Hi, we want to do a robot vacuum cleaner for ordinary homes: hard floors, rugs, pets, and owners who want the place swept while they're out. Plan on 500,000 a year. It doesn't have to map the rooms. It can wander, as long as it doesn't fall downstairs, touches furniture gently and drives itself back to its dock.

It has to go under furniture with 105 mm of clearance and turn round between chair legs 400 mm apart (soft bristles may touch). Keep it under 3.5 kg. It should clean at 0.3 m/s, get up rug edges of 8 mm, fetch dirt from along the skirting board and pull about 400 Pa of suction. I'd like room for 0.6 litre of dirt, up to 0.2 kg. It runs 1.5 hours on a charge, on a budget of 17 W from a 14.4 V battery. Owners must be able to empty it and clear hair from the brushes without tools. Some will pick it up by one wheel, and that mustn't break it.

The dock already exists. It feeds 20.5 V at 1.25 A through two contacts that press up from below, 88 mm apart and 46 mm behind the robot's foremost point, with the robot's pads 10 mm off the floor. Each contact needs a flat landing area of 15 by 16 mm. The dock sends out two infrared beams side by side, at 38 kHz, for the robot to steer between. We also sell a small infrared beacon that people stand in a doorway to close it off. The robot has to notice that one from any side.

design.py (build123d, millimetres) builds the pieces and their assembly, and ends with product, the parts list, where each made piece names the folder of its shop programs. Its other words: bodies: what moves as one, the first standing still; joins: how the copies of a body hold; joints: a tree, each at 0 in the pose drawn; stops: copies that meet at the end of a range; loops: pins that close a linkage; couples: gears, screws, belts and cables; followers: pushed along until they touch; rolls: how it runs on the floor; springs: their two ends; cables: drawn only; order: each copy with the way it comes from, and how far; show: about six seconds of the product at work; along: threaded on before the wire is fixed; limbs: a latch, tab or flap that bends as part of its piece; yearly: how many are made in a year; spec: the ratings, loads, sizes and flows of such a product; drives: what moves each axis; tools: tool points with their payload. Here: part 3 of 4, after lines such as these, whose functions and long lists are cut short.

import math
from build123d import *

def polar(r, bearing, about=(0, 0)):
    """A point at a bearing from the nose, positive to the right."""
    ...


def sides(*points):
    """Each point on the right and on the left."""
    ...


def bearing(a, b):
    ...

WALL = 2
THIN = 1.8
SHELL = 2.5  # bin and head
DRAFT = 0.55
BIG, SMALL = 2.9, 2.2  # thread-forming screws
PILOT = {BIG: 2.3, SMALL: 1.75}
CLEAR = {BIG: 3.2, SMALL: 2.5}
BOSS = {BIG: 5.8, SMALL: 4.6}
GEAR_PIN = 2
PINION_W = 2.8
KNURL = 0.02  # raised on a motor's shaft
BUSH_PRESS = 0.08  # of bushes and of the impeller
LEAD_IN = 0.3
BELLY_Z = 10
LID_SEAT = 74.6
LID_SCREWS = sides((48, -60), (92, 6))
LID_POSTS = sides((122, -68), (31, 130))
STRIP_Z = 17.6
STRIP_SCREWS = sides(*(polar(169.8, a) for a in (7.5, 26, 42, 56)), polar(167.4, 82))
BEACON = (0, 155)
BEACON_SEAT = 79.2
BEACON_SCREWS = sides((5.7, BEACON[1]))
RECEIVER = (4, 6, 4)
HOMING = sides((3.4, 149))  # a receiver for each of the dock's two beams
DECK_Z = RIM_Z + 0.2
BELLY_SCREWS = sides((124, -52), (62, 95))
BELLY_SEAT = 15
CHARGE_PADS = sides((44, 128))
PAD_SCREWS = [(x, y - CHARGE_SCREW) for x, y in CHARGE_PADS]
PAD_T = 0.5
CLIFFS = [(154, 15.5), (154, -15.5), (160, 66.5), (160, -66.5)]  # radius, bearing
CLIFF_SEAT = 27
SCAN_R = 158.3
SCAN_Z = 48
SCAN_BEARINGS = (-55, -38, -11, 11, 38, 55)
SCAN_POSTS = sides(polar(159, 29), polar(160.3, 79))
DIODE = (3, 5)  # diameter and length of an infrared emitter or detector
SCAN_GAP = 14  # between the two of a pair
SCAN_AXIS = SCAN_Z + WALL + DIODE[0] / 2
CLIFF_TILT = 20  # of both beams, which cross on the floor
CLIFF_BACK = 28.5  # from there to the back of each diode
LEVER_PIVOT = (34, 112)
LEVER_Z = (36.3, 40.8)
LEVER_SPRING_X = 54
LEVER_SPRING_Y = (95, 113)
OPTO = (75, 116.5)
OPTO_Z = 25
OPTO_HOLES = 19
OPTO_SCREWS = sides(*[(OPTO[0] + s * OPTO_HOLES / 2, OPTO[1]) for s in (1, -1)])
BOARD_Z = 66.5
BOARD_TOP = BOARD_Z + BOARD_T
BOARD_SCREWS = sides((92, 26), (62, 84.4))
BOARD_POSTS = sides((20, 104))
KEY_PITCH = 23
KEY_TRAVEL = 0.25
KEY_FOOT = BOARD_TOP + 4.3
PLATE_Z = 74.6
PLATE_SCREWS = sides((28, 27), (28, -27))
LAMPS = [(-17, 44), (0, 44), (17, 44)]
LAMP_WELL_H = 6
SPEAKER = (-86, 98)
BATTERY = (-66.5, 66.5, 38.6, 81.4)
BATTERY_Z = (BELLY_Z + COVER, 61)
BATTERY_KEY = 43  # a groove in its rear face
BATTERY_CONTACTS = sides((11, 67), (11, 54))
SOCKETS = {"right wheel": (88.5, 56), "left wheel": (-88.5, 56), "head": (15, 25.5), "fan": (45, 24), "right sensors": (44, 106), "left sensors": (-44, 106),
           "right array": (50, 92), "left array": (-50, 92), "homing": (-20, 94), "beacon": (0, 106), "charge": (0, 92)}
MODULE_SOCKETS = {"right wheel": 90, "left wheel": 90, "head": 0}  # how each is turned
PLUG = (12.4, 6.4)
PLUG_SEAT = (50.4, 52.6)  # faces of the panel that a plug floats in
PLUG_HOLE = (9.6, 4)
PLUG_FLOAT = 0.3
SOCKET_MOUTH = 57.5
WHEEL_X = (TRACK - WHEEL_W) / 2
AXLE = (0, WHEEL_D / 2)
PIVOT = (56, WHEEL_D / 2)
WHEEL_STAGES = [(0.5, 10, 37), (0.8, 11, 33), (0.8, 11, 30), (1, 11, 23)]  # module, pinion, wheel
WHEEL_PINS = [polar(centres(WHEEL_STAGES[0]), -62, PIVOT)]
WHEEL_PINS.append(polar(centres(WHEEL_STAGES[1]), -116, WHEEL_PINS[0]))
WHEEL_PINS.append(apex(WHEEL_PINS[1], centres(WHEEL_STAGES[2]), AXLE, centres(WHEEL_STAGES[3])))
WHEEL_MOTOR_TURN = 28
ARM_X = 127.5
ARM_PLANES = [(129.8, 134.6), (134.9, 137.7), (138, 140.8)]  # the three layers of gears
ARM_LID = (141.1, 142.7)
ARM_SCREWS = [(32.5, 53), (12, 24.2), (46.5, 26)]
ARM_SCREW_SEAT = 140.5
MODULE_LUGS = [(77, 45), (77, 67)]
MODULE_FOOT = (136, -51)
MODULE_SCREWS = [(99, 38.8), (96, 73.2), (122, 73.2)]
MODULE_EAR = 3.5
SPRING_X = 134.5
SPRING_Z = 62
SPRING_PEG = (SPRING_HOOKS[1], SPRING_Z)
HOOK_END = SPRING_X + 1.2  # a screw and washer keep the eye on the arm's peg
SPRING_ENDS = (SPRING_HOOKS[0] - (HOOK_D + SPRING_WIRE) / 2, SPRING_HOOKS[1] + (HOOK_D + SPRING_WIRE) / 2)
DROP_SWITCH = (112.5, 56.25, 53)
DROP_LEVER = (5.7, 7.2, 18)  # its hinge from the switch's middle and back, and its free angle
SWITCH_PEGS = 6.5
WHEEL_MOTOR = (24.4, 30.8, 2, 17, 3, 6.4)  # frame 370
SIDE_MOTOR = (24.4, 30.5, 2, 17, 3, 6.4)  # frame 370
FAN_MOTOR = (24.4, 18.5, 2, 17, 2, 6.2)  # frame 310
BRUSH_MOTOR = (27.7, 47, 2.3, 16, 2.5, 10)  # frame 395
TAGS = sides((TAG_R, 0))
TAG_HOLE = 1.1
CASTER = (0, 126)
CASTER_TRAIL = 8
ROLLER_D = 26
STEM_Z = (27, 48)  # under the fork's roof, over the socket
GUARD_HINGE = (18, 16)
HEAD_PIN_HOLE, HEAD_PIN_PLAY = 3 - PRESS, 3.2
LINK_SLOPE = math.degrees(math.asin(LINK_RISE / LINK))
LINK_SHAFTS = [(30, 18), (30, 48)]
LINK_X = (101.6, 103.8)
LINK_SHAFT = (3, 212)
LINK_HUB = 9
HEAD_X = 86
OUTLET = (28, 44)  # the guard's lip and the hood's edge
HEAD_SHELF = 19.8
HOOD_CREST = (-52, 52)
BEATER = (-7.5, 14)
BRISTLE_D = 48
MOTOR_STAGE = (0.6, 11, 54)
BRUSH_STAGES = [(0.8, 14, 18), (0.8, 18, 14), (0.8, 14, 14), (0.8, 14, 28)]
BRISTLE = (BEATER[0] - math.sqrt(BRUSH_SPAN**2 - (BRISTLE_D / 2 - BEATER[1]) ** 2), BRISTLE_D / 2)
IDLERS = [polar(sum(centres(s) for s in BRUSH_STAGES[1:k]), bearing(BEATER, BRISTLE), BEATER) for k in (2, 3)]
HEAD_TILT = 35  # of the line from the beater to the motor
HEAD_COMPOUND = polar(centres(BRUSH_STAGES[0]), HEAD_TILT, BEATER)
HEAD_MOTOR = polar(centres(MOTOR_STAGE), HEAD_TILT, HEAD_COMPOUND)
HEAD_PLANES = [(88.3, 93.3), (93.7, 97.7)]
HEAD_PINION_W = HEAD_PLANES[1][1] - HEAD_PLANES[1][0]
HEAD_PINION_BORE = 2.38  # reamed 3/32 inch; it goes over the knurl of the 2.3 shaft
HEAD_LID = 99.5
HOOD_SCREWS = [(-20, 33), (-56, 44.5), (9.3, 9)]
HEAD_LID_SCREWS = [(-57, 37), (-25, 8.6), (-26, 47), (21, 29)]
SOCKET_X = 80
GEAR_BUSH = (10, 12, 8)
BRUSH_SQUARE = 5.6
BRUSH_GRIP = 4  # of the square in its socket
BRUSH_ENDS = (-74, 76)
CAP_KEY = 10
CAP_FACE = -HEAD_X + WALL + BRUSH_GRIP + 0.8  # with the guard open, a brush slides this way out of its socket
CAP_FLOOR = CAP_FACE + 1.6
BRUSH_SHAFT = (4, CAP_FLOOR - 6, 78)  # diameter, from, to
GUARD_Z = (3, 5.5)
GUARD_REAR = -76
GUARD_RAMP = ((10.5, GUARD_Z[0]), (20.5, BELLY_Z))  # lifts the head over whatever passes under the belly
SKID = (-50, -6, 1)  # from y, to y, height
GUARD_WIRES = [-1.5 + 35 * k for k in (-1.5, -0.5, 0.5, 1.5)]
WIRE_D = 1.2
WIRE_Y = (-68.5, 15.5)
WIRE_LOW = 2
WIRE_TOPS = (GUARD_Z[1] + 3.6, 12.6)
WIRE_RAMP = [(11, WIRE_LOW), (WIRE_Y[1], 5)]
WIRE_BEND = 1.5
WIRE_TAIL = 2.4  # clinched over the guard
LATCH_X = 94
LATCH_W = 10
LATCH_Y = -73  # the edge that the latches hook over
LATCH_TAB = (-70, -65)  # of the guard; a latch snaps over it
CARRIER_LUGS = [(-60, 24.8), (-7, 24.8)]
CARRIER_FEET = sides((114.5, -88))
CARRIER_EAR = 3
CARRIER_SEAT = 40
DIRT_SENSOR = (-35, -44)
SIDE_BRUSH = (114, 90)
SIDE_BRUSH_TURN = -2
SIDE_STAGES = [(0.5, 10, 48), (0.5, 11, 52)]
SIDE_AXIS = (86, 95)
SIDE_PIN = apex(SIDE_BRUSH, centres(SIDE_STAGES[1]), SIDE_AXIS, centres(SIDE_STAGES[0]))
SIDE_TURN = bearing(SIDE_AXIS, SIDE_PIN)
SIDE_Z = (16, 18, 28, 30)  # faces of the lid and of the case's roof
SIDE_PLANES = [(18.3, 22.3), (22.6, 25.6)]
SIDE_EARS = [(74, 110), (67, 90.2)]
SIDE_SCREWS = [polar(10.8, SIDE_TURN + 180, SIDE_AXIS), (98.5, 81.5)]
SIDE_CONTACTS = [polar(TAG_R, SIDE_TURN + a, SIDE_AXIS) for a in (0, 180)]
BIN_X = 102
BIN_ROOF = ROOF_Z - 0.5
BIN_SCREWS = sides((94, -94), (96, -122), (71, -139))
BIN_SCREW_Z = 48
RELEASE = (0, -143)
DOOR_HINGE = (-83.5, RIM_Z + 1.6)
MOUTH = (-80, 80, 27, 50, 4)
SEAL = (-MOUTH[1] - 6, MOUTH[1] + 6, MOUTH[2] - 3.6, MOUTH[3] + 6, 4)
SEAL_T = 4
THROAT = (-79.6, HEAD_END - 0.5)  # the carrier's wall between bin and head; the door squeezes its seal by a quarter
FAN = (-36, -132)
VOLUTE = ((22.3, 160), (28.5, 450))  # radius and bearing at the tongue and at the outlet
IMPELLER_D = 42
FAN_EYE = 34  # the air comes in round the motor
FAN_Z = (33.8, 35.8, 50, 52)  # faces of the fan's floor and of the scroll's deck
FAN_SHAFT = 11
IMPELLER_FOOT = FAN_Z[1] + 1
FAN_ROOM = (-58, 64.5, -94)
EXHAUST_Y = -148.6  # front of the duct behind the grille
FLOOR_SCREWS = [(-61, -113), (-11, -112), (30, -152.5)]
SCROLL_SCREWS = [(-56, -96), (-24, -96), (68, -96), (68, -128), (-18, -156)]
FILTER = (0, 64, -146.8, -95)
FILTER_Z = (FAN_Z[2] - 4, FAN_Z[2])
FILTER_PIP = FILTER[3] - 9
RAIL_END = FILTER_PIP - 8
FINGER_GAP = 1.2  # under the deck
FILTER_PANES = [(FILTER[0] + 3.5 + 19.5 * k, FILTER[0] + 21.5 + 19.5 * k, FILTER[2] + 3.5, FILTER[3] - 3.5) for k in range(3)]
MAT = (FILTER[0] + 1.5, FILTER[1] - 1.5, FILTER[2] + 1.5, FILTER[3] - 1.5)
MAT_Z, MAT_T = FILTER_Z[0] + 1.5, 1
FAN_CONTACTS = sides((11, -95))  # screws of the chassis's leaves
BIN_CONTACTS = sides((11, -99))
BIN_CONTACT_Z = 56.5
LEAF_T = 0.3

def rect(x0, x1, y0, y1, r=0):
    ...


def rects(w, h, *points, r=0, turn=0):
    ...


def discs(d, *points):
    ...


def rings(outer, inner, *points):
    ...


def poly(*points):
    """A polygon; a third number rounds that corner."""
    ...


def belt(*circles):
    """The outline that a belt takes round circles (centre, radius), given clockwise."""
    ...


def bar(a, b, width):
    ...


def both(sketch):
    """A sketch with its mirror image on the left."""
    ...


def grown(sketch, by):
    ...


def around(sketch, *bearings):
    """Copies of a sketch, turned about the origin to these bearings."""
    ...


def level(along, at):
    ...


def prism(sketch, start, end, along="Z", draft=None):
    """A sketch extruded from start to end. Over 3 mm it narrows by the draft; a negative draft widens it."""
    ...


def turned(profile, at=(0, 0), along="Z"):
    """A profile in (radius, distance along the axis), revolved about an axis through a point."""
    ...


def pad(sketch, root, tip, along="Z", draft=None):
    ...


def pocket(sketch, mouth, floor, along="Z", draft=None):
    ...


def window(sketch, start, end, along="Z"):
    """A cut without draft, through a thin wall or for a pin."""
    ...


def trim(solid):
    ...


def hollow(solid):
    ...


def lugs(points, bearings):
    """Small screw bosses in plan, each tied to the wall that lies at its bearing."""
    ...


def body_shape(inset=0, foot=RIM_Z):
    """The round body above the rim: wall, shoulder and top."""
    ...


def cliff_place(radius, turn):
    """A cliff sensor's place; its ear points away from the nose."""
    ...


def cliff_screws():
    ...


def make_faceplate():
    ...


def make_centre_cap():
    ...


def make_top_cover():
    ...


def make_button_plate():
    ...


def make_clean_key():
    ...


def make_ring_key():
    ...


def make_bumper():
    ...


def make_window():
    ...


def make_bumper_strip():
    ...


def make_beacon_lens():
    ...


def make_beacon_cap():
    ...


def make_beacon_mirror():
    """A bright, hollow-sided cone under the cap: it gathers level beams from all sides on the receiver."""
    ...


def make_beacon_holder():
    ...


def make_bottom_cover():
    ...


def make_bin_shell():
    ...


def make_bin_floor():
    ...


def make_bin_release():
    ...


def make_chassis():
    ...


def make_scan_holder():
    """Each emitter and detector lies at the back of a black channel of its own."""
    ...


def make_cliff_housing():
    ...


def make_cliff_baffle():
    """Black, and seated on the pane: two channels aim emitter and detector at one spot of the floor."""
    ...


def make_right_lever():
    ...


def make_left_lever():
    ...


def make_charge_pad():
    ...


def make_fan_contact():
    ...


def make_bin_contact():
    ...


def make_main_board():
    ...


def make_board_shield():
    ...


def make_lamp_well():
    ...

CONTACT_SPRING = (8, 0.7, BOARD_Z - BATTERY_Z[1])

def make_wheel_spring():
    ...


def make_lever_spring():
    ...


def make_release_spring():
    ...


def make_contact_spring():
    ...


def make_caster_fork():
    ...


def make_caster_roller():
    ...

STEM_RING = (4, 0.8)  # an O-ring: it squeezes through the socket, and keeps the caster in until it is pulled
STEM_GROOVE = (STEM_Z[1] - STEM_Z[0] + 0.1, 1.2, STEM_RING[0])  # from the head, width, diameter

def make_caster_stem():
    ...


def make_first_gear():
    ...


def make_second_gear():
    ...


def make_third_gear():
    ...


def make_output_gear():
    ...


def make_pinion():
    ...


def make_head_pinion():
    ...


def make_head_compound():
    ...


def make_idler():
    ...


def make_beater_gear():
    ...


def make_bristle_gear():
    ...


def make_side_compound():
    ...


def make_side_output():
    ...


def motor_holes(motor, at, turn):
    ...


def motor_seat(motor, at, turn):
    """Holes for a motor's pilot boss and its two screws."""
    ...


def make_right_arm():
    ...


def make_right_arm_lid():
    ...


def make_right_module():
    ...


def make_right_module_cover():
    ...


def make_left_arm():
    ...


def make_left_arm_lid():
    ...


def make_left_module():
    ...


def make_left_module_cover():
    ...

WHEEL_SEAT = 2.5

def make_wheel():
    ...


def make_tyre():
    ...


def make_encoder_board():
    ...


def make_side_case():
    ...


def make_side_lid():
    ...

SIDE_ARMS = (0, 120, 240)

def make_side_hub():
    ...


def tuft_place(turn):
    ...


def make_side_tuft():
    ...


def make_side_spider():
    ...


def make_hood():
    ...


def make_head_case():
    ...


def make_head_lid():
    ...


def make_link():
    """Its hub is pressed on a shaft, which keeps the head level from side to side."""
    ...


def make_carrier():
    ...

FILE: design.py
def make_guard():
    z0, z1 = GUARD_Z
    (knee, _), nose = GUARD_RAMP
    ramp = poly((knee - 0.3, z0), (knee, z0), nose, (nose[0], nose[1] + 1), (nose[0] - 1.4, nose[1] + 1.7), (knee - 0.3, z1))
    skid = poly((SKID[0], z0), (SKID[0] + 5, SKID[2]), (SKID[1] - 5, SKID[2]), (SKID[1], z0))
    out, rear, knuckle = LATCH_X + LATCH_W / 2, GUARD_REAR, (SOCKET_X, HEAD_X - 0.4)
    (y0, y1), neck = LATCH_TAB, out - LATCH_W - 0.1
    tab = poly((neck, y0), (out + 0.15, y0), (out + 0.15, y0 - 0.5), (out + 2.6, y0 + 0.4), (out + 2.6, y1 - 0.4), (out + 0.15, y1 + 0.5), (out + 0.15, y1), (neck, y1))
    with BuildPart() as p:
        pad(rect(-out, knuckle[1], -62, knee - 0.3) + rect(-neck, knuckle[1], rear, -58) + rect(-neck, neck, rear, -63), z0, z1)
        pad(ramp, -out, knuckle[1], "X", 0)
        pad(both(tab - bar((neck + 3.5, (y0 + y1) / 2), (out + 5, (y0 + y1) / 2), 1.6)), z0, z1)  # split, barbed tabs for the latches
        window(rect(CAP_FACE - 0.3, 79.5, -62.5, 4, 2), z0, z1)
        pad(rect(-HEAD_X + WALL + 0.5, knuckle[1], rear, rear + THIN), z1, OUTLET[0])  # lip that the dirt is thrown over
        for s in (1, -1):
            web = belt((GUARD_HINGE, 3.4), ((nose[0] + 0.2, nose[1] + 1.1), 0.9), ((GUARD_HINGE[0] - 2.5, 8.2), 1))
            add(prism(web, s * (knuckle[0] + 1), s * (knuckle[1] + 1), "X", 0) & prism(rect(s * (knuckle[0] + 1.6), s * knuckle[1], 0, 30), z0, 21))
        for y, z in (BEATER, BRISTLE):  # posts that hold the bearing caps up, and the brushes in their sockets
            pad(rect(CAP_FACE - 3, CAP_FACE - 0.4, y - 3, y + 3), z1, z - CAP_KEY / 2 - 0.2)
        for y, root, top in zip(WIRE_Y, (z1, z1 + 2.1), WIRE_TOPS):
            feet = [(x, y) for x in GUARD_WIRES]
            pad(discs(4, *feet), root, top - 1.1, draft=3)
            window(discs(WIRE_D + 0.1, *feet), z0, top)
        for x in (-92, 82.6):  # ribbed skids
            pad(skid, x - 2.5, x + 2.5, "X", 0)
            window(rects(3.4, 1.6, *[(x, y) for y in range(SKID[0] + 7, SKID[1] - 6, 3)]), SKID[2], SKID[2] + 1.6)
        window(discs(HEAD_PIN_PLAY, GUARD_HINGE), -100, 100, "X")
    return p.part


LATCH_ROOT = (LATCH_TAB[0] - 1.7, 10)  # in the leaf that it rocks on


def make_guard_latch():
    """A lever on a leaf spring: pressed forward at its foot, it draws its hook back."""
    y, hook, foot, leaf = LATCH_Y - 0.4, HEAD_SHELF + WALL + 0.2, GUARD_Z[0] - 1.5, LATCH_ROOT[1]
    lever = poly((y, foot), (y, hook), (y + 1.5, hook), (y + 1.5, hook + 0.6), (y - 0.4, hook + 3.4), (y - 2, hook + 3.4), (y - 2, 9), (y - 2.6, 8), (y - 2.6, foot))
    spring = grown(rect(*LATCH_TAB, *GUARD_Z), 1.5) + rect(-66.5, -64.3, GUARD_Z[1], leaf + 0.55) + rect(y - 1, -65, leaf - 0.55, leaf + 0.55)
    with BuildPart() as p:
        pad(lever + spring, LATCH_W / 2, -LATCH_W / 2, "X")
        window(grown(rect(*LATCH_TAB, *GUARD_Z), 0.02), -LATCH_W / 2, LATCH_W / 2, "X")
        for s in (1, -1):  # lead-ins
            pocket(grown(rect(*LATCH_TAB, *GUARD_Z), 0.1), s * LATCH_W / 2, s * 2.5, "X", 1)
    return p.part


def bent_wire(*path):
    """A guard wire through points (y, z)."""
    with BuildPart() as p:
        with BuildLine(Plane.YZ) as line:
            FilletPolyline(*path, radius=WIRE_BEND)
        with BuildSketch(Plane((0, *path[0]), z_dir=Vector(0, *path[1]) - Vector(0, *path[0]))):
            Circle(WIRE_D / 2)
        sweep(path=line.line)
    return p.part


def make_guard_wire():
    (rear, front), tops = WIRE_Y, WIRE_TOPS
    return bent_wire((rear - WIRE_TAIL, tops[0]), (rear, tops[0]), (rear, WIRE_LOW), *WIRE_RAMP, (front, tops[1]), (front - WIRE_TAIL, tops[1]))


# Brushes, along x


def make_brush_shaft():
    d, start, end = BRUSH_SHAFT
    with BuildPart() as p:
        pad(discs(d), start, end, "X", 0)
    return p.part


def brush_core(r, flange):
    """Moulded over the shaft: a sleeve, a flange against hair and the square that drives it."""
    d, _, end = BRUSH_SHAFT
    face = SOCKET_X - 0.4
    with BuildPart() as p:
        add(turned(poly((d / 2, CAP_FLOOR + 0.3), (r, CAP_FLOOR + 0.4), (r, BRUSH_ENDS[1] + 0.5), (flange, BRUSH_ENDS[1] + 0.9), (flange, face - 0.4), (0, face), (0, end), (d / 2, end)), along="X"))
        add(prism(rects(BRUSH_SQUARE, BRUSH_SQUARE, r=1, turn=45), face - 1, SOCKET_X + BRUSH_GRIP, "X", 0))
    return p.part


def make_beater_core():
    return brush_core(4, 8)


def make_bristle_core():
    return brush_core(5, 15)


def make_beater_vanes():
    r, hub, (x0, x1) = BEATER[1], 6.5, BRUSH_ENDS
    notches = [q for x in GUARD_WIRES for q in ((r, x - 2), (r - 2.8, x - 1.4), (r - 2.8, x + 1.4), (r, x + 2))]
    with BuildPart() as p:
        pad(discs(2 * hub) + around(poly((-1.3, 0), (1.3, 0), (0.6, r + 1), (-0.6, r + 1)), 0, 90, 180, 270), x0 - 1, x1 + 1, "X", 0)
        trim(turned(poly((4, x0), (r, x0 + 0.5), *notches, (r, x1 - 0.5), (4, x1)), along="X"))
    return p.part


def make_bristle_coil():
    """Nylon tufts in six helical rows, with gaps at the guard's wires."""
    places = [x + 35 * k / 6 for x in [GUARD_WIRES[0] - 35, *GUARD_WIRES] for k in (0.7, 1.85, 3, 4.15, 5.3)]
    tuft = turned(poly((0, 6), (1, 6), (2.6, BRISTLE_D / 2 - 0.15), (0, BRISTLE_D / 2 - 0.15)))
    with BuildPart() as p:
        pad(rings(13.5, 9.75), *BRUSH_ENDS, "X", 0)
        add([Pos(x, 0, 0) * Rot(1.2 * x + 60 * row, 0, 0) * tuft for x in places if BRUSH_ENDS[0] + 3 < x < BRUSH_ENDS[1] - 3 for row in range(6)])
    return p.part


CAP_BUSH = (4.05, 7, 5)


def bearing_cap(r):
    rim = BRUSH_ENDS[0] - 0.5
    with BuildPart() as p:
        pad(discs(2 * r), CAP_FACE, rim, "X")
        pocket(discs(2 * r - 3), rim, CAP_FLOOR, "X")
        pad(rects(CAP_KEY, CAP_KEY, r=1), CAP_FACE, -HEAD_X - 0.4, "X")
        window(discs(CAP_BUSH[1] - BUSH_PRESS), CAP_FLOOR, CAP_FLOOR - CAP_BUSH[2], "X")
        window(discs(4.6), CAP_FLOOR, BRUSH_SHAFT[1] - 1, "X")
    return p.part


def make_beater_cap():
    return bearing_cap(8.2)


def make_bristle_cap():
    return bearing_cap(17)


# Inside the bin


def make_bin_door():
    (y, z), half, top = DOOR_HINGE, BIN_X - SHELL - 0.6, BIN_ROOF - SHELL - 0.3
    with BuildPart() as p:
        pad(rect(-half, half, z - 1.1, top), y - 1, y + 1, "Y")
        pad(discs(3, (y, z)), -BIN_X + 0.2, BIN_X - 0.2, "X", 0)
        add(prism(poly((y - 1, top), (y + 1, top), (y + 0.2, top + 0.9), (y - 0.2, top + 0.9)), -8, 8, "X", 0))  # catch, ramped both ways
        window(rect(*MOUTH), y - 2, y + 2, "Y")
    return p.part


def make_bin_seal():
    with BuildPart() as p:
        pad(rect(*SEAL) - rect(*MOUTH), 0, SEAL_T, draft=0)
    return p.part


def scroll_plan(grow=0):
    """The volute opens clockwise from its tongue, and blows aft into a duct along the grille."""
    (r0, b0), (r1, b1) = VOLUTE
    spiral = [polar(r0 + grow + (r1 - r0) * k / 4, b0 + (b1 - b0) * k / 4, FAN) for k in range(5)]
    with BuildSketch() as s:
        with BuildLine():
            ThreePointArc(*spiral[:3])
            ThreePointArc(*spiral[2:])
            Line(spiral[-1], spiral[0])
        make_face()
        add(rect(polar(r0, b0, FAN)[0] - grow, spiral[-1][0], -170 + grow, FAN[1]))
        add(rect(FAN[0] + r1 - 1, FAN_ROOM[1] + THIN + 1 - grow, -170 + grow, EXHAUST_Y + grow))
    return s.sketch


def make_scroll():
    """The deck under the clean room: the volute hangs from its left half, and the filter slides in under its right half."""
    (left, right, front), (_, foot, roof, top), (x0, x1, y0, y1), lip = FAN_ROOM, FAN_Z, FILTER, FILTER_Z[0] - 0.2
    rails, neck = (x0 - 1.7, x1 + 1.7, y0 - 1, RAIL_END), roof - FINGER_GAP
    finger = poly((RAIL_END - 1, neck), (FILTER_PIP + 5, neck), (FILTER_PIP + 5, lip), (FILTER_PIP + 1.8, lip), (FILTER_PIP + 1.8, lip + 1.4), (RAIL_END - 1, lip + 1.4))
    with BuildPart() as p:
        pad(scroll_plan(1.6), roof, foot)
        pad(lugs(FLOOR_SCREWS[:2], [bearing(at, FAN) for at in FLOOR_SCREWS[:2]]), foot, roof, draft=-DRAFT)
        pocket(scroll_plan(), roof, foot, draft=-DRAFT)
        pad(discs(BOSS[SMALL], FLOOR_SCREWS[2]) + rects(2, 4, (FLOOR_SCREWS[2][0], EXHAUST_Y - 1)), foot, roof, draft=-DRAFT)
        pocket(discs(PILOT[SMALL], *FLOOR_SCREWS), foot, roof)
        # rails of the filter, and the fingers that click over its pips
        pad(rect(*rails) - rect(x0 + 2, x1 - 2, y0 - 2, y1), roof, lip - 1.5)
        window(rect(x0 - 0.15, x1 + 0.15, y0 - 0.2, y1), roof, lip)
        pad(finger, x0 - 0.15, x0 - 1.45, "X")
        pad(finger, x1 + 0.15, x1 + 1.45, "X")
        pad(rect(left - THIN, right + THIN, -170, front + THIN) + scroll_plan(1.6) + discs(6, *SCROLL_SCREWS[2:4], *FLOOR_SCREWS[:1]), roof, top)
        trim(body_shape(SHELL + 0.1))
        pad(discs(7.2, RELEASE), top, top + 10)  # guides the release button and its spring
        pocket(discs(3.9, RELEASE), top, top + 10, draft=-DRAFT)
        spokes = Pos(*FAN) * around(rect(-1.5, 1.5, 0, FAN_EYE), 45, 135, 225, 315)
        window(rings(FAN_EYE, FAN_MOTOR[0], FAN) - spokes + [rect(*pane) for pane in FILTER_PANES] - discs(13, RELEASE), roof, top)
        window(motor_seat(FAN_MOTOR, FAN, 90) + discs(CLEAR[SMALL], *SCROLL_SCREWS), roof, top)
    return p.part


def make_impeller():
    r, disc, top = IMPELLER_D / 2, IMPELLER_FOOT + 1.4, FAN_Z[2] - 2
    with BuildSketch() as blade:
        with BuildLine():  # swept back from the clockwise turn
            ThreePointArc(polar(12.5, 0), polar(16.5, -14), polar(r - 0.7, -24))
        trace(line_width=1.4)
    with BuildPart() as p:
        pad(discs(IMPELLER_D), IMPELLER_FOOT, disc, draft=2)
        pad(around(blade.sketch, *range(0, 360, 30)), disc, FAN_Z[2] - 0.8, draft=1.2)
        pad(discs(6), disc, top, draft=1.2)
        window(discs(FAN_MOTOR[2] + KNURL - BUSH_PRESS), top, FAN_Z[3] - FAN_SHAFT)  # the shaft is pressed down to the floor, and the suction holds it there
        hollow(turned(poly((0, top), (FAN_MOTOR[2] / 2 + LEAD_IN, top), (0, top - FAN_MOTOR[2] / 2 - LEAD_IN))))
        window(discs(2.5), IMPELLER_FOOT, FAN_Z[3] - FAN_SHAFT - 1.6)
    return p.part


def make_fan_floor():
    with BuildPart() as p:
        pad(scroll_plan(1.6) + [bar(at, FAN, 6) for at in FLOOR_SCREWS[:2]], *FAN_Z[:2])
        trim(body_shape(SHELL + 0.1))
        window(discs(CLEAR[SMALL], *FLOOR_SCREWS), *FAN_Z[:2])
    return p.part


def make_filter_mat():
    with BuildPart() as p:
        pad(rect(*MAT), MAT_Z, MAT_Z + MAT_T)
    return p.part


def make_filter_frame():
    (x0, x1, y0, y1), (z0, z1), middle = FILTER, FILTER_Z, (FILTER[0] + FILTER[1]) / 2
    with BuildPart() as p:
        pad(rect(*FILTER, 1.5), z0 + 1, z1)
        pad(rect(*FILTER, 1.5) + discs(5, (x0 + 1.95, FILTER_PIP), (x1 - 1.95, FILTER_PIP)) + rect(middle - 12, middle + 12, y1 - 2, y1 + 7, 2), z0 + 1, z0)
        window(Sketch() + [rect(*pane) for pane in FILTER_PANES], z0, z1)
        hollow(make_filter_mat())
    return p.part


# Bought units and standard parts, along z


def motor_can(motor):
    d, length, shaft, holes, thread, nose = motor
    with BuildPart() as p:
        add(turned(poly((shaft / 2 + 0.02, 1.5), (nose / 2, 1.5), (nose / 2, 0), (d / 2, 0, 0.8), (d / 2, -length, 0.5), (nose / 2, -length),
                        (nose / 2, -length - 1.2), (shaft / 2 + 0.02, -length - 1.2))))
        window(discs(thread, (0, holes / 2), (0, -holes / 2)), 0, -3.5)
        if motor is SIDE_MOTOR:  # pads for the board's springs
            pad(discs(CONTACT_SPRING[0], *TAGS), -length, -length - 0.5)
        else:
            pad(rects(1.2, 3.6, *TAGS), -length, -length - (1.3 if motor is FAN_MOTOR else 2))
        if motor is WHEEL_MOTOR:  # pins for the encoder board
            pad(discs(TAG_HOLE - 0.2, *TAGS), -length - 2, -length - 4)
    return p.part


def pin(d, start, end):
    with BuildPart() as p:
        pad(discs(d), start, end, draft=0)
        chamfer(p.edges(), d / 10)
    return p.part


def knurled_pin(d, length, *seat):
    with BuildPart() as p:
        add(pin(d, 0, length))
        window(around(rects(d / 12, d / 12, (0, d / 2), turn=45), *range(0, 360, 45)), *seat)
    return p.part


def make_link_shaft():
    d, length = LINK_SHAFT
    with BuildPart() as p:
        add(pin(d, -length / 2, length / 2))
        for s in (1, -1):
            window(around(rects(d / 12, d / 12, (0, d / 2), turn=45), *range(0, 360, 45)), s * (LINK_X[1] - LINK_HUB), s * LINK_X[1])
    return p.part


def rotor(motor, start, end, knurled):
    """A motor's shaft, knurled for the pinion, impeller or magnet; the knurls are drawn as raised bands"""
    with BuildPart() as p:
        add(pin(motor[2], start, end))
        pad(discs((HEAD_PINION_BORE if motor is BRUSH_MOTOR else motor[2]) + KNURL), end - knurled, end - LEAD_IN, draft=0)
        if motor is WHEEL_MOTOR:
            pad(discs(motor[2] + KNURL), start + LEAD_IN, start + 2.7, draft=0)
    return p.part


def sleeve(bore, outer, length):
    with BuildPart() as p:
        pad(rings(outer, bore), 0, length, draft=0)
    return p.part


def pan_screw(d, length, head_d, head_h, tip):
    with BuildPart() as p:
        add(turned(poly((0, -length), (d / 2 - tip[0], -length), (d / 2, -length + tip[1]), (d / 2, 0), (head_d / 2, 0), (head_d / 2, 0.55 * head_h), (0.33 * head_d, head_h), (0, head_h))))
        window(rects(0.5 * head_d, 0.12 * head_d) + rects(0.12 * head_d, 0.5 * head_d), head_h, 0.45 * head_h)
    return p.part


def tapping_screw(d, length):
    return pan_screw(d, length, round(1.9 * d, 1), round(0.83 * d, 2), (0.4 * d, 0.8 * d))

def make_stem_ring():
    bore, cord = STEM_RING
    with BuildPart() as p:
        Torus((bore + cord) / 2, cord / 2)
    return p.part


def make_battery():
    with BuildPart() as p:
        pad(rect(*BATTERY, 4), *BATTERY_Z, draft=0)
        fillet(p.edges().group_by(Axis.Z)[0], 2)
        window(rects(3, 5.2, (BATTERY_KEY, BATTERY[2])), *BATTERY_Z)
    return p.part


def make_diode():
    d, length = DIODE
    with BuildPart() as p:
        pad(discs(d), 0, length, draft=0)
        fillet(p.edges().group_by(Axis.Z)[-1], d / 2 - 0.1)
    return p.part


def make_module_plug():
    """It stands on its panel, and two barbed legs let it float there."""
    (w, d), (under, seat), top = PLUG, PLUG_SEAT, BOARD_Z - 3
    x = PLUG_HOLE[0] / 2 - PLUG_FLOAT
    leg = poly((x - 0.6, top - 1), (x, top - 1), (x, under - 0.1), (x + 0.7, under - 0.1), (x + 0.7, under - 0.5), (x - 0.1, under - 1.8), (x - 0.6, under - 1.8))
    with BuildPart() as p:
        pad(rects(w, d), seat, top, draft=0)
        chamfer(p.edges().group_by(Axis.Z)[-1], 0.6)
        window(rects(w - 2, d - 2), seat, top - 2)
        pad(both(leg), -PLUG_HOLE[1] / 2 + PLUG_FLOAT, PLUG_HOLE[1] / 2 - PLUG_FLOAT, "Y", 0)
    return p.part


def make_module_socket():
    w, d = PLUG
    with BuildPart() as p:
        pad(rects(w + 3.6, d + 3.6), SOCKET_MOUTH, BOARD_Z, draft=0)
        window(rects(w + 0.2, d + 0.2), SOCKET_MOUTH, BOARD_Z - 2)
        chamfer(p.faces().sort_by(Axis.Z)[0].inner_wires()[0].edges(), 1.2)
    return p.part


def make_opto():
    with BuildPart() as p:
        pad(bar((-OPTO_HOLES / 2, 0), (OPTO_HOLES / 2, 0), 6.2) - discs(CLEAR[SMALL], *sides((OPTO_HOLES / 2, 0))), 0, 2.5)
        pad(rects(4.4, 6.2, *sides((3.8, 0))), 2.5, 10.8, draft=0)
    return p.part


def make_ir_receiver():
    with BuildPart() as p:
        pad(rects(*RECEIVER[:2]), 0, RECEIVER[2], draft=0)
    return p.part


def switch_body(w, d, h, plunger):
    with BuildPart() as p:
        pad(rects(w, d), 0, h, draft=0)
        window(discs(plunger + 0.1), h, h - 1.4)
    return p.part


def make_key_switch():
    return switch_body(6, 6, 3.5, 3.4)


def make_drop_switch():
    x, z, _ = DROP_LEVER
    with BuildPart() as p:
        pad(rects(12.8, 5.8), 0, 6.5, draft=0)
        pad(rects(1.4, 5.8, (-x, 0)) - rects(2, 4.1, (-x, 0)), 6.5, z + 0.7)
        window(discs(2, *sides((SWITCH_PEGS / 2, 3.25))), -3, 3, "Y")
    return p.part


def make_drop_lever():
    with BuildPart() as p:
        pad(discs(1.3) + rect(0, 13, -0.15, 0.15), -2, 2, "Y", 0)
    return p.part


def make_speaker():
    with BuildPart() as p:
        pad(discs(21), 0, 5, draft=0)
        window(rings(17, 13) + discs(2, *[polar(3.5, a) for a in range(0, 360, 60)]), 5, 4.2)
    return p.part


def make_piezo():
    with BuildPart() as p:
        pad(discs(20), 0, 0.3)
        pad(discs(14), 0.3, 0.6)
    return p.part


# Places

HANDS = {"right": 1, "left": -1}


def upright(at, z, turn=0):
    return Pos(*at, z) * Rot(0, 0, turn)


def inverted(at, z, turn=0):
    return Pos(*at, z) * Rot(0, 0, turn) * Rot(0, 180, 0)


def across(s, x, at, turn=0):
    """A piece's z points outward on side s, at (y, z); turn is counted from +y toward +z."""
    return Plane((s * x, *at), x_dir=(0, 1, 0), z_dir=(s, 0, 0)).location * Rot(0, 0, s * turn)


def train(turn, axes, counts):
    """How far each gear stands turned, so that its teeth lie in the gaps of the one before."""
    turns = [turn]
    for a, b, (driver, driven) in zip(axes, axes[1:], counts):
        line = 90 - bearing(a, b)
        turns.append(line + 180 + ((line - turns[-1]) * driver + 180) / driven)
    return turns


WHEEL_TURNS = train(0, [AXLE, *WHEEL_PINS[::-1], PIVOT], [s[:0:-1] for s in WHEEL_STAGES[::-1]])[::-1]
BRUSH_TURNS = train(45, [BEATER, *IDLERS, BRISTLE], [s[1:] for s in BRUSH_STAGES[1:]])
HEAD_TURNS = train(45, [BEATER, HEAD_COMPOUND, HEAD_MOTOR], [BRUSH_STAGES[0][:0:-1], MOTOR_STAGE[:0:-1]])
SIDE_TURNS = train(-SIDE_BRUSH_TURN, [SIDE_BRUSH, SIDE_PIN, SIDE_AXIS], [s[:0:-1] for s in SIDE_STAGES[::-1]])
KEYS = {"clean": 0, "spot": KEY_PITCH, "dock": -KEY_PITCH}
ENCODER_X = ARM_X - WHEEL_MOTOR[1] - 2
WASHER_T = 0.5
DIODE_BACK = SCAN_R - 0.5
BEACON_SCREW_Z = BEACON_SEAT - THIN

# Screws by size, and within each size by what they hold
SCREWS = {
    "Body screw": {
        "top cover": [upright(at, LID_SEAT + THIN) for at in LID_SCREWS + LID_POSTS],
        "button plate": [upright(at, PLATE_Z + WALL - 0.3) for at in PLATE_SCREWS],
        "board posts": [upright(at, BOARD_TOP) for at in BOARD_POSTS],
        "scan posts": [upright(at, SCAN_Z + WALL) for at in SCAN_POSTS[:2]],
        "levers": [upright(at, LEVER_Z[1] + 0.3 + WASHER_T) for at in sides(LEVER_PIVOT)],
        "pads": [inverted(at, BELLY_SEAT - PAD_T) for at in PAD_SCREWS],
        "modules": [inverted(at, PIVOT[1] - WALL) for at in sides(*MODULE_LUGS)] + [inverted(at, DECK_Z - WALL) for at in sides(MODULE_FOOT)],
        "carrier": [inverted(at, CARRIER_SEAT - WALL) for at in CARRIER_LUGS] + [inverted(at, DECK_Z - CARRIER_EAR) for at in CARRIER_FEET],
        "side module": [inverted(at, SIDE_Z[1]) for at in SIDE_EARS],
        "hood": [across(1, HEAD_X + WALL, at) for at in HOOD_SCREWS],
        "bottom cover": [inverted(at, BELLY_SEAT - THIN) for at in BELLY_SCREWS],
    },
    "Hub screw": {f"{hand} wheel": [across(-s, -WHEEL_X - WHEEL_SEAT, AXLE)] for hand, s in HANDS.items()},
    "Case screw": {
        "board": [upright(at, BOARD_TOP) for at in BOARD_SCREWS],
        "cliffs": [upright(at, CLIFF_SEAT + 1.6) for at in cliff_screws()],
        "scan ends": [upright(at, SCAN_Z + WALL) for at in SCAN_POSTS[2:]],
        "strip": [inverted(at, STRIP_Z + 1) for at in STRIP_SCREWS],
        **{f"{hand} arm lid": [across(s, ARM_SCREW_SEAT, at) for at in ARM_SCREWS] for hand, s in HANDS.items()},
        "head lid": [across(1, HEAD_LID + THIN, at) for at in HEAD_LID_SCREWS],
        "side lid": [inverted(at, SIDE_Z[0] + 1) for at in SIDE_SCREWS],
        "bin floor": [inverted(at, BIN_SCREW_Z - WALL) for at in BIN_SCREWS],
        "fan floor": [inverted(at, FAN_Z[0]) for at in FLOOR_SCREWS],
        "beacon": [inverted(at, BEACON_SCREW_Z) for at in BEACON_SCREWS],
        **{f"{hand} spring": [across(s, HOOK_END + WASHER_T, SPRING_PEG)] for hand, s in HANDS.items()},
        "scroll": [inverted(at, FAN_Z[2]) for at in SCROLL_SCREWS],
    },
    "Long case screw": {
        "optos": [upright(at, OPTO_Z + 2.5) for at in OPTO_SCREWS],
        **{f"{hand} module cover": [upright((s * x, y), PIVOT[1] + MODULE_EAR) for x, y in MODULE_SCREWS] for hand, s in HANDS.items()},
    },
    "Contact screw": {
        "fan contacts": [upright(at, BOARD_Z + LEAF_T) for at in FAN_CONTACTS],
        "bin contacts": [inverted(at, BIN_CONTACT_Z - LEAF_T) for at in BIN_CONTACTS],
    },
    "Motor screw": {
        **{f"{hand} motor": [across(s, ARM_X + WALL, at) for at in motor_holes(WHEEL_MOTOR, PIVOT, WHEEL_MOTOR_TURN)] for hand, s in HANDS.items()},
        "side motor": [inverted(at, SIDE_Z[2]) for at in motor_holes(SIDE_MOTOR, SIDE_AXIS, SIDE_TURN + 90)],
    },
    "Brush motor screw": {"brush motor": [across(1, HEAD_X + WALL, at) for at in motor_holes(BRUSH_MOTOR, HEAD_MOTOR, HEAD_TILT + 90)]},
    "Fan motor screw": {"fan motor": [inverted(at, FAN_Z[2]) for at in motor_holes(FAN_MOTOR, FAN, 90)]},
}


def screw_places(size):
    return [place for group in SCREWS[size].values() for place in group]


def screws(*uses):
    """The names of the screws that hold these things."""
    return [f"{size}-{k}" for size, groups in SCREWS.items() for k, use in enumerate((u for u, g in groups.items() for _ in g), 1) if use in uses]


def copies(piece, *numbers):
    """Names of copies: 1 to n, or first to last."""
    first, last = numbers if len(numbers) == 2 else (1, *numbers)
    return [f"{piece}-{k}" for k in range(first, last + 1)]


def each(piece, places):
    return [place * piece for place in places]


def diode_places(side):
    """The back of each emitter (1) or detector (-1): those of the proximity array, then those of the cliff sensors."""
    return ([Rot(0, 0, -b) * Pos(side * SCAN_GAP / 2, DIODE_BACK, SCAN_AXIS) * Rot(-90, 0, 0) for b in SCAN_BEARINGS]
            + [cliff_place(*c) * Rot(0, side * CLIFF_TILT, 0) * inverted((0, 0), CLIFF_BACK) for c in CLIFFS])


def pair(piece, x, at, turn=0):
    return each(piece, [across(s, x, at, turn) for s in HANDS.values()])


if __name__ == "__main__":
    here = Location()
    caster = Pos(*CASTER)
    beater = Pos(0, *BEATER)
    bristle = Pos(0, *BRISTLE) * Rot(BRUSH_TURNS[-1] - 45, 0, 0)
    side_brush = upright(SIDE_BRUSH, 0, SIDE_TURNS[0])
    side_motor = inverted(SIDE_AXIS, SIDE_Z[3], -SIDE_TURN - 90)
    fan_motor = inverted(FAN, FAN_Z[3], -90)
    brush_motor = across(1, HEAD_X, HEAD_MOTOR, -HEAD_TILT - 90)
    drop_switches = [Pos(s * DROP_SWITCH[0], DROP_SWITCH[1] - 3.25, DROP_SWITCH[2] + 2.9) * Rot(-90, 0, 90 - 90 * s) for s in HANDS.values()]
    key_switches = [upright((0, y), BOARD_TOP) for y in KEYS.values()]
    modules = [upright(SOCKETS[name], 0, turn) for name, turn in MODULE_SOCKETS.items()]
    cliffs = [cliff_place(*c) for c in CLIFFS]
    small_pinion, diode, receiver, long_pin = make_pinion(), make_diode(), make_ir_receiver(), knurled_pin(GEAR_PIN, 16, 0, 3)
    assembly = Compound(children=[
        here * make_chassis(),  # Chassis-1
        here * make_top_cover(),  # Top cover-1
        here * make_faceplate(),  # Faceplate-1
        here * make_centre_cap(),  # Centre cap-1
        here * make_button_plate(),  # Button plate-1
        here * make_clean_key(),  # Clean key-1
        *each(make_ring_key(), [here, Rot(0, 0, 180)]),  # Ring key
        here * make_bottom_cover(),  # Bottom cover-1
        here * make_bumper(),  # Bumper-1
        here * make_window(),  # Window-1
        here * make_bumper_strip(),  # Bumper strip-1
        here * make_beacon_lens(),  # Beacon lens-1
        here * make_beacon_cap(),  # Beacon cap-1
        here * make_beacon_mirror(),  # Beacon mirror-1
        here * make_beacon_holder(),  # Beacon holder-1
        upright(BEACON, BEACON_SEAT) * receiver,  # Beacon receiver-1
        here * make_right_lever(),  # Right lever-1
        here * make_left_lever(),  # Left lever-1
        *each(sleeve(3.2, 7, WASHER_T), [upright(at, LEVER_Z[1] + 0.3) for at in sides(LEVER_PIVOT)] + [across(s, HOOK_END, SPRING_PEG) for s in HANDS.values()]),  # Washer
        *each(make_lever_spring(), [Pos(s * LEVER_SPRING_X, LEVER_SPRING_Y[0], sum(LEVER_Z) / 2) * Rot(-90, 0, 0) for s in HANDS.values()]),  # Lever spring
        *each(make_opto(), [upright(at, OPTO_Z) for at in sides(OPTO)]),  # Bump sensor
        here * make_scan_holder(),  # Proximity holder-1
        *each(receiver, [upright(at, SCAN_Z + WALL) for at in HOMING]),  # Homing receiver
        *each(make_cliff_housing(), cliffs),  # Cliff housing
        *each(make_cliff_baffle(), cliffs),  # Cliff baffle
        *each(diode, diode_places(1)),  # Infrared emitter
        *each(diode, diode_places(-1)),  # Infrared detector
        *each(make_charge_pad(), [upright(at, BELLY_Z) for at in CHARGE_PADS]),  # Charging pad
        *each(make_fan_contact(), [upright(at, BOARD_Z) for at in FAN_CONTACTS]),  # Fan contact
        Pos(0, 0, BOARD_Z) * make_main_board(),  # Main board-1
        *each(make_key_switch(), key_switches),  # Key switch
        *each(pin(3.4, 2.1 + KEY_TRAVEL, KEY_FOOT - BOARD_TOP), key_switches),  # Key plunger
        upright(SPEAKER, BOARD_TOP) * make_speaker(),  # Speaker-1
        *each(make_lamp_well(), [upright(at, BOARD_TOP) for at in LAMPS]),  # Lamp well
        Pos(0, 0, BOARD_TOP + LAMP_WELL_H) * make_board_shield(),  # Board shield-1
        *each(make_contact_spring(), [upright(at, BATTERY_Z[1]) for at in BATTERY_CONTACTS + SIDE_CONTACTS]),  # Contact spring
        *each(make_module_socket(), modules),  # Module socket
        *each(make_module_plug(), modules),  # Module plug
        here * make_battery(),  # Battery-1
        caster * make_caster_fork(),  # Caster fork-1
        caster * Pos(0, 0, STEM_Z[0]) * make_caster_stem(),  # Caster stem-1
        caster * Pos(0, 0, STEM_Z[0] + STEM_GROOVE[0] + STEM_RING[1] / 2) * make_stem_ring(),  # Caster ring-1
        caster * across(1, 0, (-CASTER_TRAIL, ROLLER_D / 2)) * make_caster_roller(),  # Caster roller-1
        caster * across(1, -15, (-CASTER_TRAIL, ROLLER_D / 2)) * knurled_pin(3, 30, 27.5, 30),  # Caster axle-1
        here * make_right_module(),  # Right module-1
        here * make_left_module(),  # Left module-1
        here * make_right_module_cover(),  # Right module cover-1
        here * make_left_module_cover(),  # Left module cover-1
        here * make_right_arm(),  # Right arm-1
        here * make_left_arm(),  # Left arm-1
        here * make_right_arm_lid(),  # Right arm lid-1
        here * make_left_arm_lid(),  # Left arm lid-1
        *pair(motor_can(WHEEL_MOTOR), ARM_X, PIVOT, -WHEEL_MOTOR_TURN),  # Wheel motor
        *pair(rotor(WHEEL_MOTOR, -WHEEL_MOTOR[1] - 7.6, ARM_PLANES[1][1] - ARM_X, PINION_W), ARM_X, PIVOT),  # Wheel rotor
        *each(make_encoder_board(), [across(-s, -ENCODER_X, PIVOT, 90 + 90 * s - WHEEL_MOTOR_TURN) for s in HANDS.values()]),  # Encoder board
        *pair(sleeve(WHEEL_MOTOR[2], 14, 2.5), ENCODER_X - 5.4, PIVOT),  # Encoder magnet
        *pair(small_pinion, ARM_PLANES[1][0], PIVOT, WHEEL_TURNS[0]),  # Pinion
        inverted(SIDE_AXIS, SIDE_PLANES[1][1] - 0.1, SIDE_TURNS[2]) * small_pinion,  # Pinion-3
        *pair(make_first_gear(), ARM_X, WHEEL_PINS[0], WHEEL_TURNS[1]),  # First gear
        *pair(make_second_gear(), ARM_X, WHEEL_PINS[1], WHEEL_TURNS[2]),  # Second gear
        *pair(make_third_gear(), ARM_X, WHEEL_PINS[2], WHEEL_TURNS[3]),  # Third gear
        *pair(make_output_gear(), ARM_X, AXLE),  # Output gear
        *each(knurled_pin(GEAR_PIN, 14, 0, 3), [across(s, ARM_LID[1] - 14, at) for s in HANDS.values() for at in WHEEL_PINS[:2]] + [inverted(SIDE_PIN, SIDE_Z[3])]),  # Short gear pin
        *each(long_pin, [across(s, ARM_X - 1.5, WHEEL_PINS[2]) for s in HANDS.values()] + [across(1, HEAD_X - 1, at) for at in (*IDLERS, HEAD_COMPOUND)]),  # Long gear pin
        *pair(sleeve(8, 10, 10), ARM_X + WALL - 10, AXLE),  # Wheel bush
        *pair(make_wheel(), WHEEL_X, AXLE),  # Wheel
        *pair(make_tyre(), WHEEL_X, AXLE),  # Tyre
        *each(make_wheel_spring(), [Pos(s * SPRING_X, SPRING_ENDS[0], SPRING_Z) * Rot(-90, 0, 90) for s in HANDS.values()]),  # Wheel spring
        *each(make_drop_switch(), drop_switches),  # Drop switch
        *each(make_drop_lever(), [at * Pos(-DROP_LEVER[0], 0, DROP_LEVER[1]) * Rot(0, -DROP_LEVER[2], 0) for at in drop_switches]),  # Drop lever
        here * make_carrier(),  # Head carrier-1
        here * make_hood(),  # Head housing-1
        here * make_head_case(),  # Head gear case-1
        here * make_head_lid(),  # Head gear lid-1
        *pair(knurled_pin(3, 20, 7, 11), SOCKET_X + 0.2, GUARD_HINGE),  # Head pin
        *each(make_link(), [across(s, LINK_X[1], at, LINK_SLOPE) for at in LINK_SHAFTS for s in HANDS.values()]),  # Head link
        *each(make_link_shaft(), [across(1, 0, at) for at in LINK_SHAFTS]),  # Link shaft
        brush_motor * motor_can(BRUSH_MOTOR),  # Brush motor-1
        brush_motor * rotor(BRUSH_MOTOR, -BRUSH_MOTOR[1] - 1, HEAD_PLANES[1][1] - HEAD_X, HEAD_PINION_W),  # Brush rotor-1
        across(1, HEAD_PLANES[1][0], HEAD_MOTOR, HEAD_TURNS[2]) * make_head_pinion(),  # Head pinion-1
        across(1, HEAD_X, HEAD_COMPOUND, HEAD_TURNS[1]) * make_head_compound(),  # Head compound gear-1
        across(1, HEAD_X, BEATER, BRUSH_TURNS[0]) * make_beater_gear(),  # Beater gear-1
        *each(make_idler(), [across(1, HEAD_X, at, turn) for at, turn in zip(IDLERS, BRUSH_TURNS[1:])]),  # Idler
        across(1, HEAD_X, BRISTLE, BRUSH_TURNS[-1]) * make_bristle_gear(),  # Bristle gear-1
        *each(sleeve(*GEAR_BUSH), [across(1, SOCKET_X, at) for at in (BEATER, BRISTLE)]),  # Gear bush
        *each(make_brush_shaft(), [beater, bristle]),  # Brush shaft
        beater * make_beater_core(),  # Beater core-1
        beater * make_beater_vanes(),  # Beater vanes-1
        bristle * make_bristle_core(),  # Bristle core-1
        bristle * make_bristle_coil(),  # Bristles-1
        Pos(0, *BEATER) * make_beater_cap(),  # Beater cap-1
        Pos(0, *BRISTLE) * make_bristle_cap(),  # Bristle cap-1
        *each(sleeve(*CAP_BUSH), [across(-1, -CAP_FLOOR, at) for at in (BEATER, BRISTLE)]),  # Cap bush
        here * make_guard(),  # Brush guard-1
        *each(make_guard_wire(), [Pos(x, 0, 0) for x in GUARD_WIRES]),  # Guard wire
        *each(make_guard_latch(), [Pos(s * LATCH_X, 0, 0) for s in HANDS.values()]),  # Guard latch
        upright(DIRT_SENSOR, HOOD_CREST[1] - 0.7) * make_piezo(),  # Dirt sensor-1
        here * make_side_case(),  # Side gear case-1
        here * make_side_lid(),  # Side gear lid-1
        side_motor * motor_can(SIDE_MOTOR),  # Side motor-1
        side_motor * rotor(SIDE_MOTOR, -SIDE_MOTOR[1] - 1, SIDE_Z[3] - SIDE_PLANES[1][0], PINION_W),  # Side rotor-1
        upright(SIDE_PIN, 0, SIDE_TURNS[1]) * make_side_compound(),  # Side compound gear-1
        side_brush * make_side_output(),  # Side output gear-1
        side_brush * make_side_hub(),  # Side brush hub-1
        side_brush * make_side_spider(),  # Side brush arms-1
        *each(make_side_tuft(), [side_brush * tuft_place(turn) for turn in SIDE_ARMS]),  # Side tuft
        here * make_bin_shell(),  # Bin shell-1
        here * make_bin_floor(),  # Bin floor-1
        here * make_bin_door(),  # Bin door-1
        level("Y", THROAT[0]).location * make_bin_seal(),  # Bin seal-1
        here * make_bin_release(),  # Bin release-1
        upright(RELEASE, FAN_Z[3]) * make_release_spring(),  # Release spring-1
        *each(make_bin_contact(), [upright(at, BIN_CONTACT_Z - LEAF_T) for at in BIN_CONTACTS]),  # Bin contact
        here * make_scroll(),  # Fan scroll-1
        here * make_fan_floor(),  # Fan floor-1
        Pos(*FAN) * make_impeller(),  # Impeller-1
        fan_motor * motor_can(FAN_MOTOR),  # Fan motor-1
        fan_motor * rotor(FAN_MOTOR, -FAN_MOTOR[1] - 1, FAN_SHAFT, 7),  # Fan rotor-1
        here * make_filter_frame(),  # Filter frame-1
        here * make_filter_mat(),  # Filter mat-1
        *each(tapping_screw(BIG, 9.5), screw_places("Body screw")),  # Body screw
        *each(tapping_screw(BIG, 13), screw_places("Hub screw")),  # Hub screw
        *each(tapping_screw(SMALL, 6.5), screw_places("Case screw")),  # Case screw
        *each(tapping_screw(SMALL, 9.5), screw_places("Long case screw")),  # Long case screw
        *each(tapping_screw(SMALL, 4.5), screw_places("Contact screw")),  # Contact screw
        *each(pan_screw(3, 5, 5.6, 2.4, (0.3, 0.3)), screw_places("Motor screw")),  # Motor screw
        *each(pan_screw(2.5, 5, 5, 2.1, (0.3, 0.3)), screw_places("Brush motor screw")),  # Brush motor screw
        *each(pan_screw(2, 5, 4, 1.6, (0.2, 0.2)), screw_places("Fan motor screw")),  # Fan motor screw
    ])


# The product

BLACK, GLOSS, SATIN = "#1c1c1e plastic", "#2a292d gloss plastic", "#3a3b3d plastic"
GREY, BLUE, YELLOW, NATURAL = "#9b9fa1 plastic", "#2f4396 plastic", "#f0cf12 plastic", "#e6ebe0 plastic"
POM = "acetal (POM)"

MADE = {
    ("ABS", BLACK): ["Chassis", "Button plate", "Beacon holder", "Proximity holder", "Right arm", "Left arm", "Right arm lid", "Left arm lid", "Wheel", "Head carrier",
                     "Right module", "Left module", "Right module cover", "Left module cover", "Bin door", "Fan scroll", "Fan floor", "Impeller", "Cliff baffle"],
    ("ABS", "chrome"): ["Beacon mirror"],
    ("ABS", GLOSS): ["Faceplate", "Ring key"],
    ("ABS", SATIN): ["Top cover", "Bottom cover", "Bumper", "Bumper strip", "Beacon cap", "Bin shell", "Bin release"],
    ("ABS", GREY): ["Head housing", "Head gear case", "Head gear lid", "Brush guard"],
    ("ABS", BLUE): ["Side gear case", "Side gear lid"],
    ("PC", GLOSS): ["Clean key", "Centre cap"],  # smoked; the lamps shine through
    ("PC", "#0c0a09 gloss plastic"): ["Window"],
    ("PC", "clear"): ["Beacon lens", "Cliff housing", "Bin floor"],
    (POM, NATURAL): ["First gear", "Second gear", "Third gear", "Output gear", "Head compound gear", "Beater gear", "Idler", "Bristle gear", "Side compound gear", "Side output gear"],
    (POM, BLACK): ["Right lever", "Left lever", "Caster fork", "Caster roller", "Head link"],
    (POM, YELLOW): ["Beater cap", "Bristle cap", "Guard latch", "Side brush hub"],
    ("PP", GREY): ["Beater core", "Bristle core"],
    ("PP", BLUE): ["Filter frame"],
    ("TPE", "#242424 rubber"): ["Beater vanes"],
    ("TPE", "#f1eee0 rubber"): ["Side brush arms"],
    ("rubber NR", "#4a4b4c rubber"): ["Tyre"],
    ("foam", "black foam"): ["Lamp well", "Bin seal"],
    ("felt", "white felt"): ["Filter mat"],
    ("PET", "clear"): ["Board shield"],
    ("brass C360", "brass"): ["Pinion", "Head pinion"],
    ("brass C260", "nickel"): ["Charging pad"],
    ("phosphor bronze", "nickel"): ["Fan contact", "Bin contact", "Contact spring"],
    ("cold-heading steel C10C", "zinc steel"): ["Caster stem"],
    ("stainless steel 304", "stainless steel"): ["Brush shaft", "Guard wire", "Lever spring", "Release spring"],
    ("spring steel", "blackened steel"): ["Wheel spring"],
    ("FR4", "green"): ["Main board", "Encoder board"],
}


def unit(name, finish, material, grams, **more):
    return {"bought": name, "finish": finish, "material": material, "grams": grams, **more}


def motor_unit(use, motor, name, grams):
    holes = [{"male": False, "d": motor[4], "pitch": {2: 0.4, 2.5: 0.45, 3: 0.5}[motor[4]], "from": [0, s * motor[3] / 2, 0], "to": [0, s * motor[3] / 2, -3.5]} for s in (1, -1)]
    return {f"{use} motor": unit(name, "zinc steel", "steel", grams - 1, threads=holes), f"{use} rotor": unit(name, "steel", "steel", 1)}


KEY_SWITCH, LIMIT_SWITCH = "tactile switch 6 x 6 x 4.3, 50 mA", "subminiature microswitch 12.8 x 5.8 x 6.5 with hinge lever, 30 V 0.1 A"
pieces = {name: {"folder": name.lower().replace(" ", "_"), "material": material, "finish": finish} for (material, finish), names in MADE.items() for name in names}
pieces["Fan contact"]["flexible"] = pieces["Bin contact"]["flexible"] = True
pieces["Guard wire"]["set"] = True
pieces |= {
    **motor_unit("Wheel", WHEEL_MOTOR, "DC motor 370, 14.4 V 4 W, 9500 rpm, stall 20 mN m at 1.5 A, shaft knurled at both ends", 54),
    **motor_unit("Brush", BRUSH_MOTOR, "DC motor 395, 14.4 V 8 W, 10500 rpm, stall 45 mN m at 3 A, knurled shaft", 104),
    **motor_unit("Side", SIDE_MOTOR, "DC motor 370, 14.4 V 2 W, 10000 rpm, stall 9 mN m at 0.7 A, knurled shaft, contact pads", 54),
    **motor_unit("Fan", FAN_MOTOR, "DC motor 310, 14.4 V 8 W, 16800 rpm, stall 16 mN m at 2 A, knurled shaft", 30),
    "Battery": unit("lithium-ion battery pack 14.4 V 3000 mAh, 4 cells, with protection board and thermistor", "#2f7a3a plastic", "ABS", 290),
    "Encoder magnet": unit("plastic-bonded encoder magnet disc 14 x 2 x 2.5, 8 poles", "dark grey", "PA6", 1.3),
    "Wheel bush": unit("sintered bronze bush 8 x 10 x 10", "bronze", "sintered bronze", 2),
    "Gear bush": unit("sintered bronze bush 10 x 12 x 8", "bronze", "sintered bronze", 1.9),
    "Cap bush": unit("sintered bronze bush 4 x 7 x 5", "bronze", "sintered bronze", 0.9),
    "Bristles": unit("spiral-wound nylon brush coil 48 x 10 x 150", "#1a1a1a plastic", "nylon bristle", 22),
    "Side tuft": unit("nylon bristle tuft 2.6 x 40", "#f3f1ea plastic", "nylon bristle", 0.3),
    "Key switch": unit(KEY_SWITCH, "black plastic", "PA6", 0.2),
    "Key plunger": unit(KEY_SWITCH, "black plastic", "PA6", 0.05),
    "Drop switch": unit(LIMIT_SWITCH, "black plastic", "PA6", 0.6),
    "Drop lever": unit(LIMIT_SWITCH, "stainless steel", "stainless steel 304", 0.15),
    "Infrared emitter": unit("infrared LED 3 mm, 940 nm, 30 degree beam, 1.3 V 50 mA", "clear", "epoxy", 0.15),
    "Infrared detector": unit("phototransistor sensor 3 mm with daylight filter, 3.3 V", "black plastic", "epoxy", 0.15),
    "Bump sensor": unit("slotted optical sensor with flanges, 3 mm gap, three leads, 3.3 V 20 mA", "black plastic", "PC", 1),
    "Beacon receiver": unit("infrared receiver sensor 38 kHz, 3.3 V", "black plastic", "epoxy", 0.4),
    "Homing receiver": unit("side-looking infrared receiver sensor 38 kHz, 3.3 V", "black plastic", "epoxy", 0.4),
    "Module plug": unit("blind-mate panel plug, 2 x 4 ways at 2.5 mm, 3 A a way", "white plastic", "PA6", 0.8),
    "Module socket": unit("blind-mate board socket, 2 x 4 ways at 2.5 mm, 3 A a way", "white plastic", "PA6", 1.2),
    "Dirt sensor": unit("piezo disc sensor 20 mm", "brass", "brass", 1),
    "Speaker": unit("board speaker 21 x 5, 32 ohm 0.3 W", "black plastic", "ABS", 4),
    "Short gear pin": unit("hardened steel pin 2 x 14, knurled at its seat", "steel", "steel", 0.35),
    "Long gear pin": unit("hardened steel pin 2 x 16, knurled at its seat", "steel", "steel", 0.4),
    "Head pin": unit("hardened steel pin 3 x 20, knurled at its seat", "steel", "steel", 1.1),
    "Link shaft": unit("stainless steel shaft 3 x 212, knurled at its two seats", "stainless steel", "stainless steel 304", 11.8),
    "Caster axle": unit("hardened steel pin 3 x 30, knurled at its seat", "steel", "steel", 1.6),
    "Caster ring": {"bought": f"ORING {STEM_RING[0]}x{STEM_RING[1]}"},
    "Washer": {"bought": "ISO7089 M3"},
    "Body screw": {"bought": "TAPPING 2.9x9.5"},
    "Hub screw": {"bought": "TAPPING 2.9x13"},
    "Case screw": {"bought": "TAPPING 2.2x6.5"},
    "Long case screw": {"bought": "TAPPING 2.2x9.5"},
    "Contact screw": {"bought": "TAPPING 2.2x4.5"},
    "Motor screw": {"bought": "ISO7045 M3x5"},  # all motor screws have a thread-locking patch
    "Brush motor screw": {"bought": "ISO7045 M2.5x5"},
    "Fan motor screw": {"bought": "ISO7045 M2x5"},
}

RIGHT, LEFT, AHEAD, ASTERN, UP, DOWN = (1, 0, 0), (-1, 0, 0), (0, 1, 0), (0, -1, 0), (0, 0, 1), (0, 0, -1)
bodies, joints, joins, couples, stops, followers, springs, drives, order = {"frame": ["Chassis-1"]}, [], [], [], [], [], [], [], []


def joint(name, kind, on, members, at, axis, **more):
    """A body of the same name, and the joint that it moves on."""
    bodies[name] = members
    joints.append({"name": name, "type": kind, "on": on, "moves": name, "at": list(at), "axis": list(axis), **more})


def geared(follows, drive, ratio, *between):
    couples.append({"follows": follows, "drive": drive, "ratio": ratio, "between": list(between)})


def joined(how, host, *others):
    joins.extend([other, host, how] for other in others)


def stop(name, at, *between):
    stops.append({"joint": name, "at": at, "between": list(between)})


def put(way, *names, travel=40, **more):
    return {"put": list(names), "from": list(way), "travel": travel, **more}


def group(name, first, *steps):
    return {"group": name, "steps": [{"put": first if isinstance(first, list) else [first]}, *steps]}
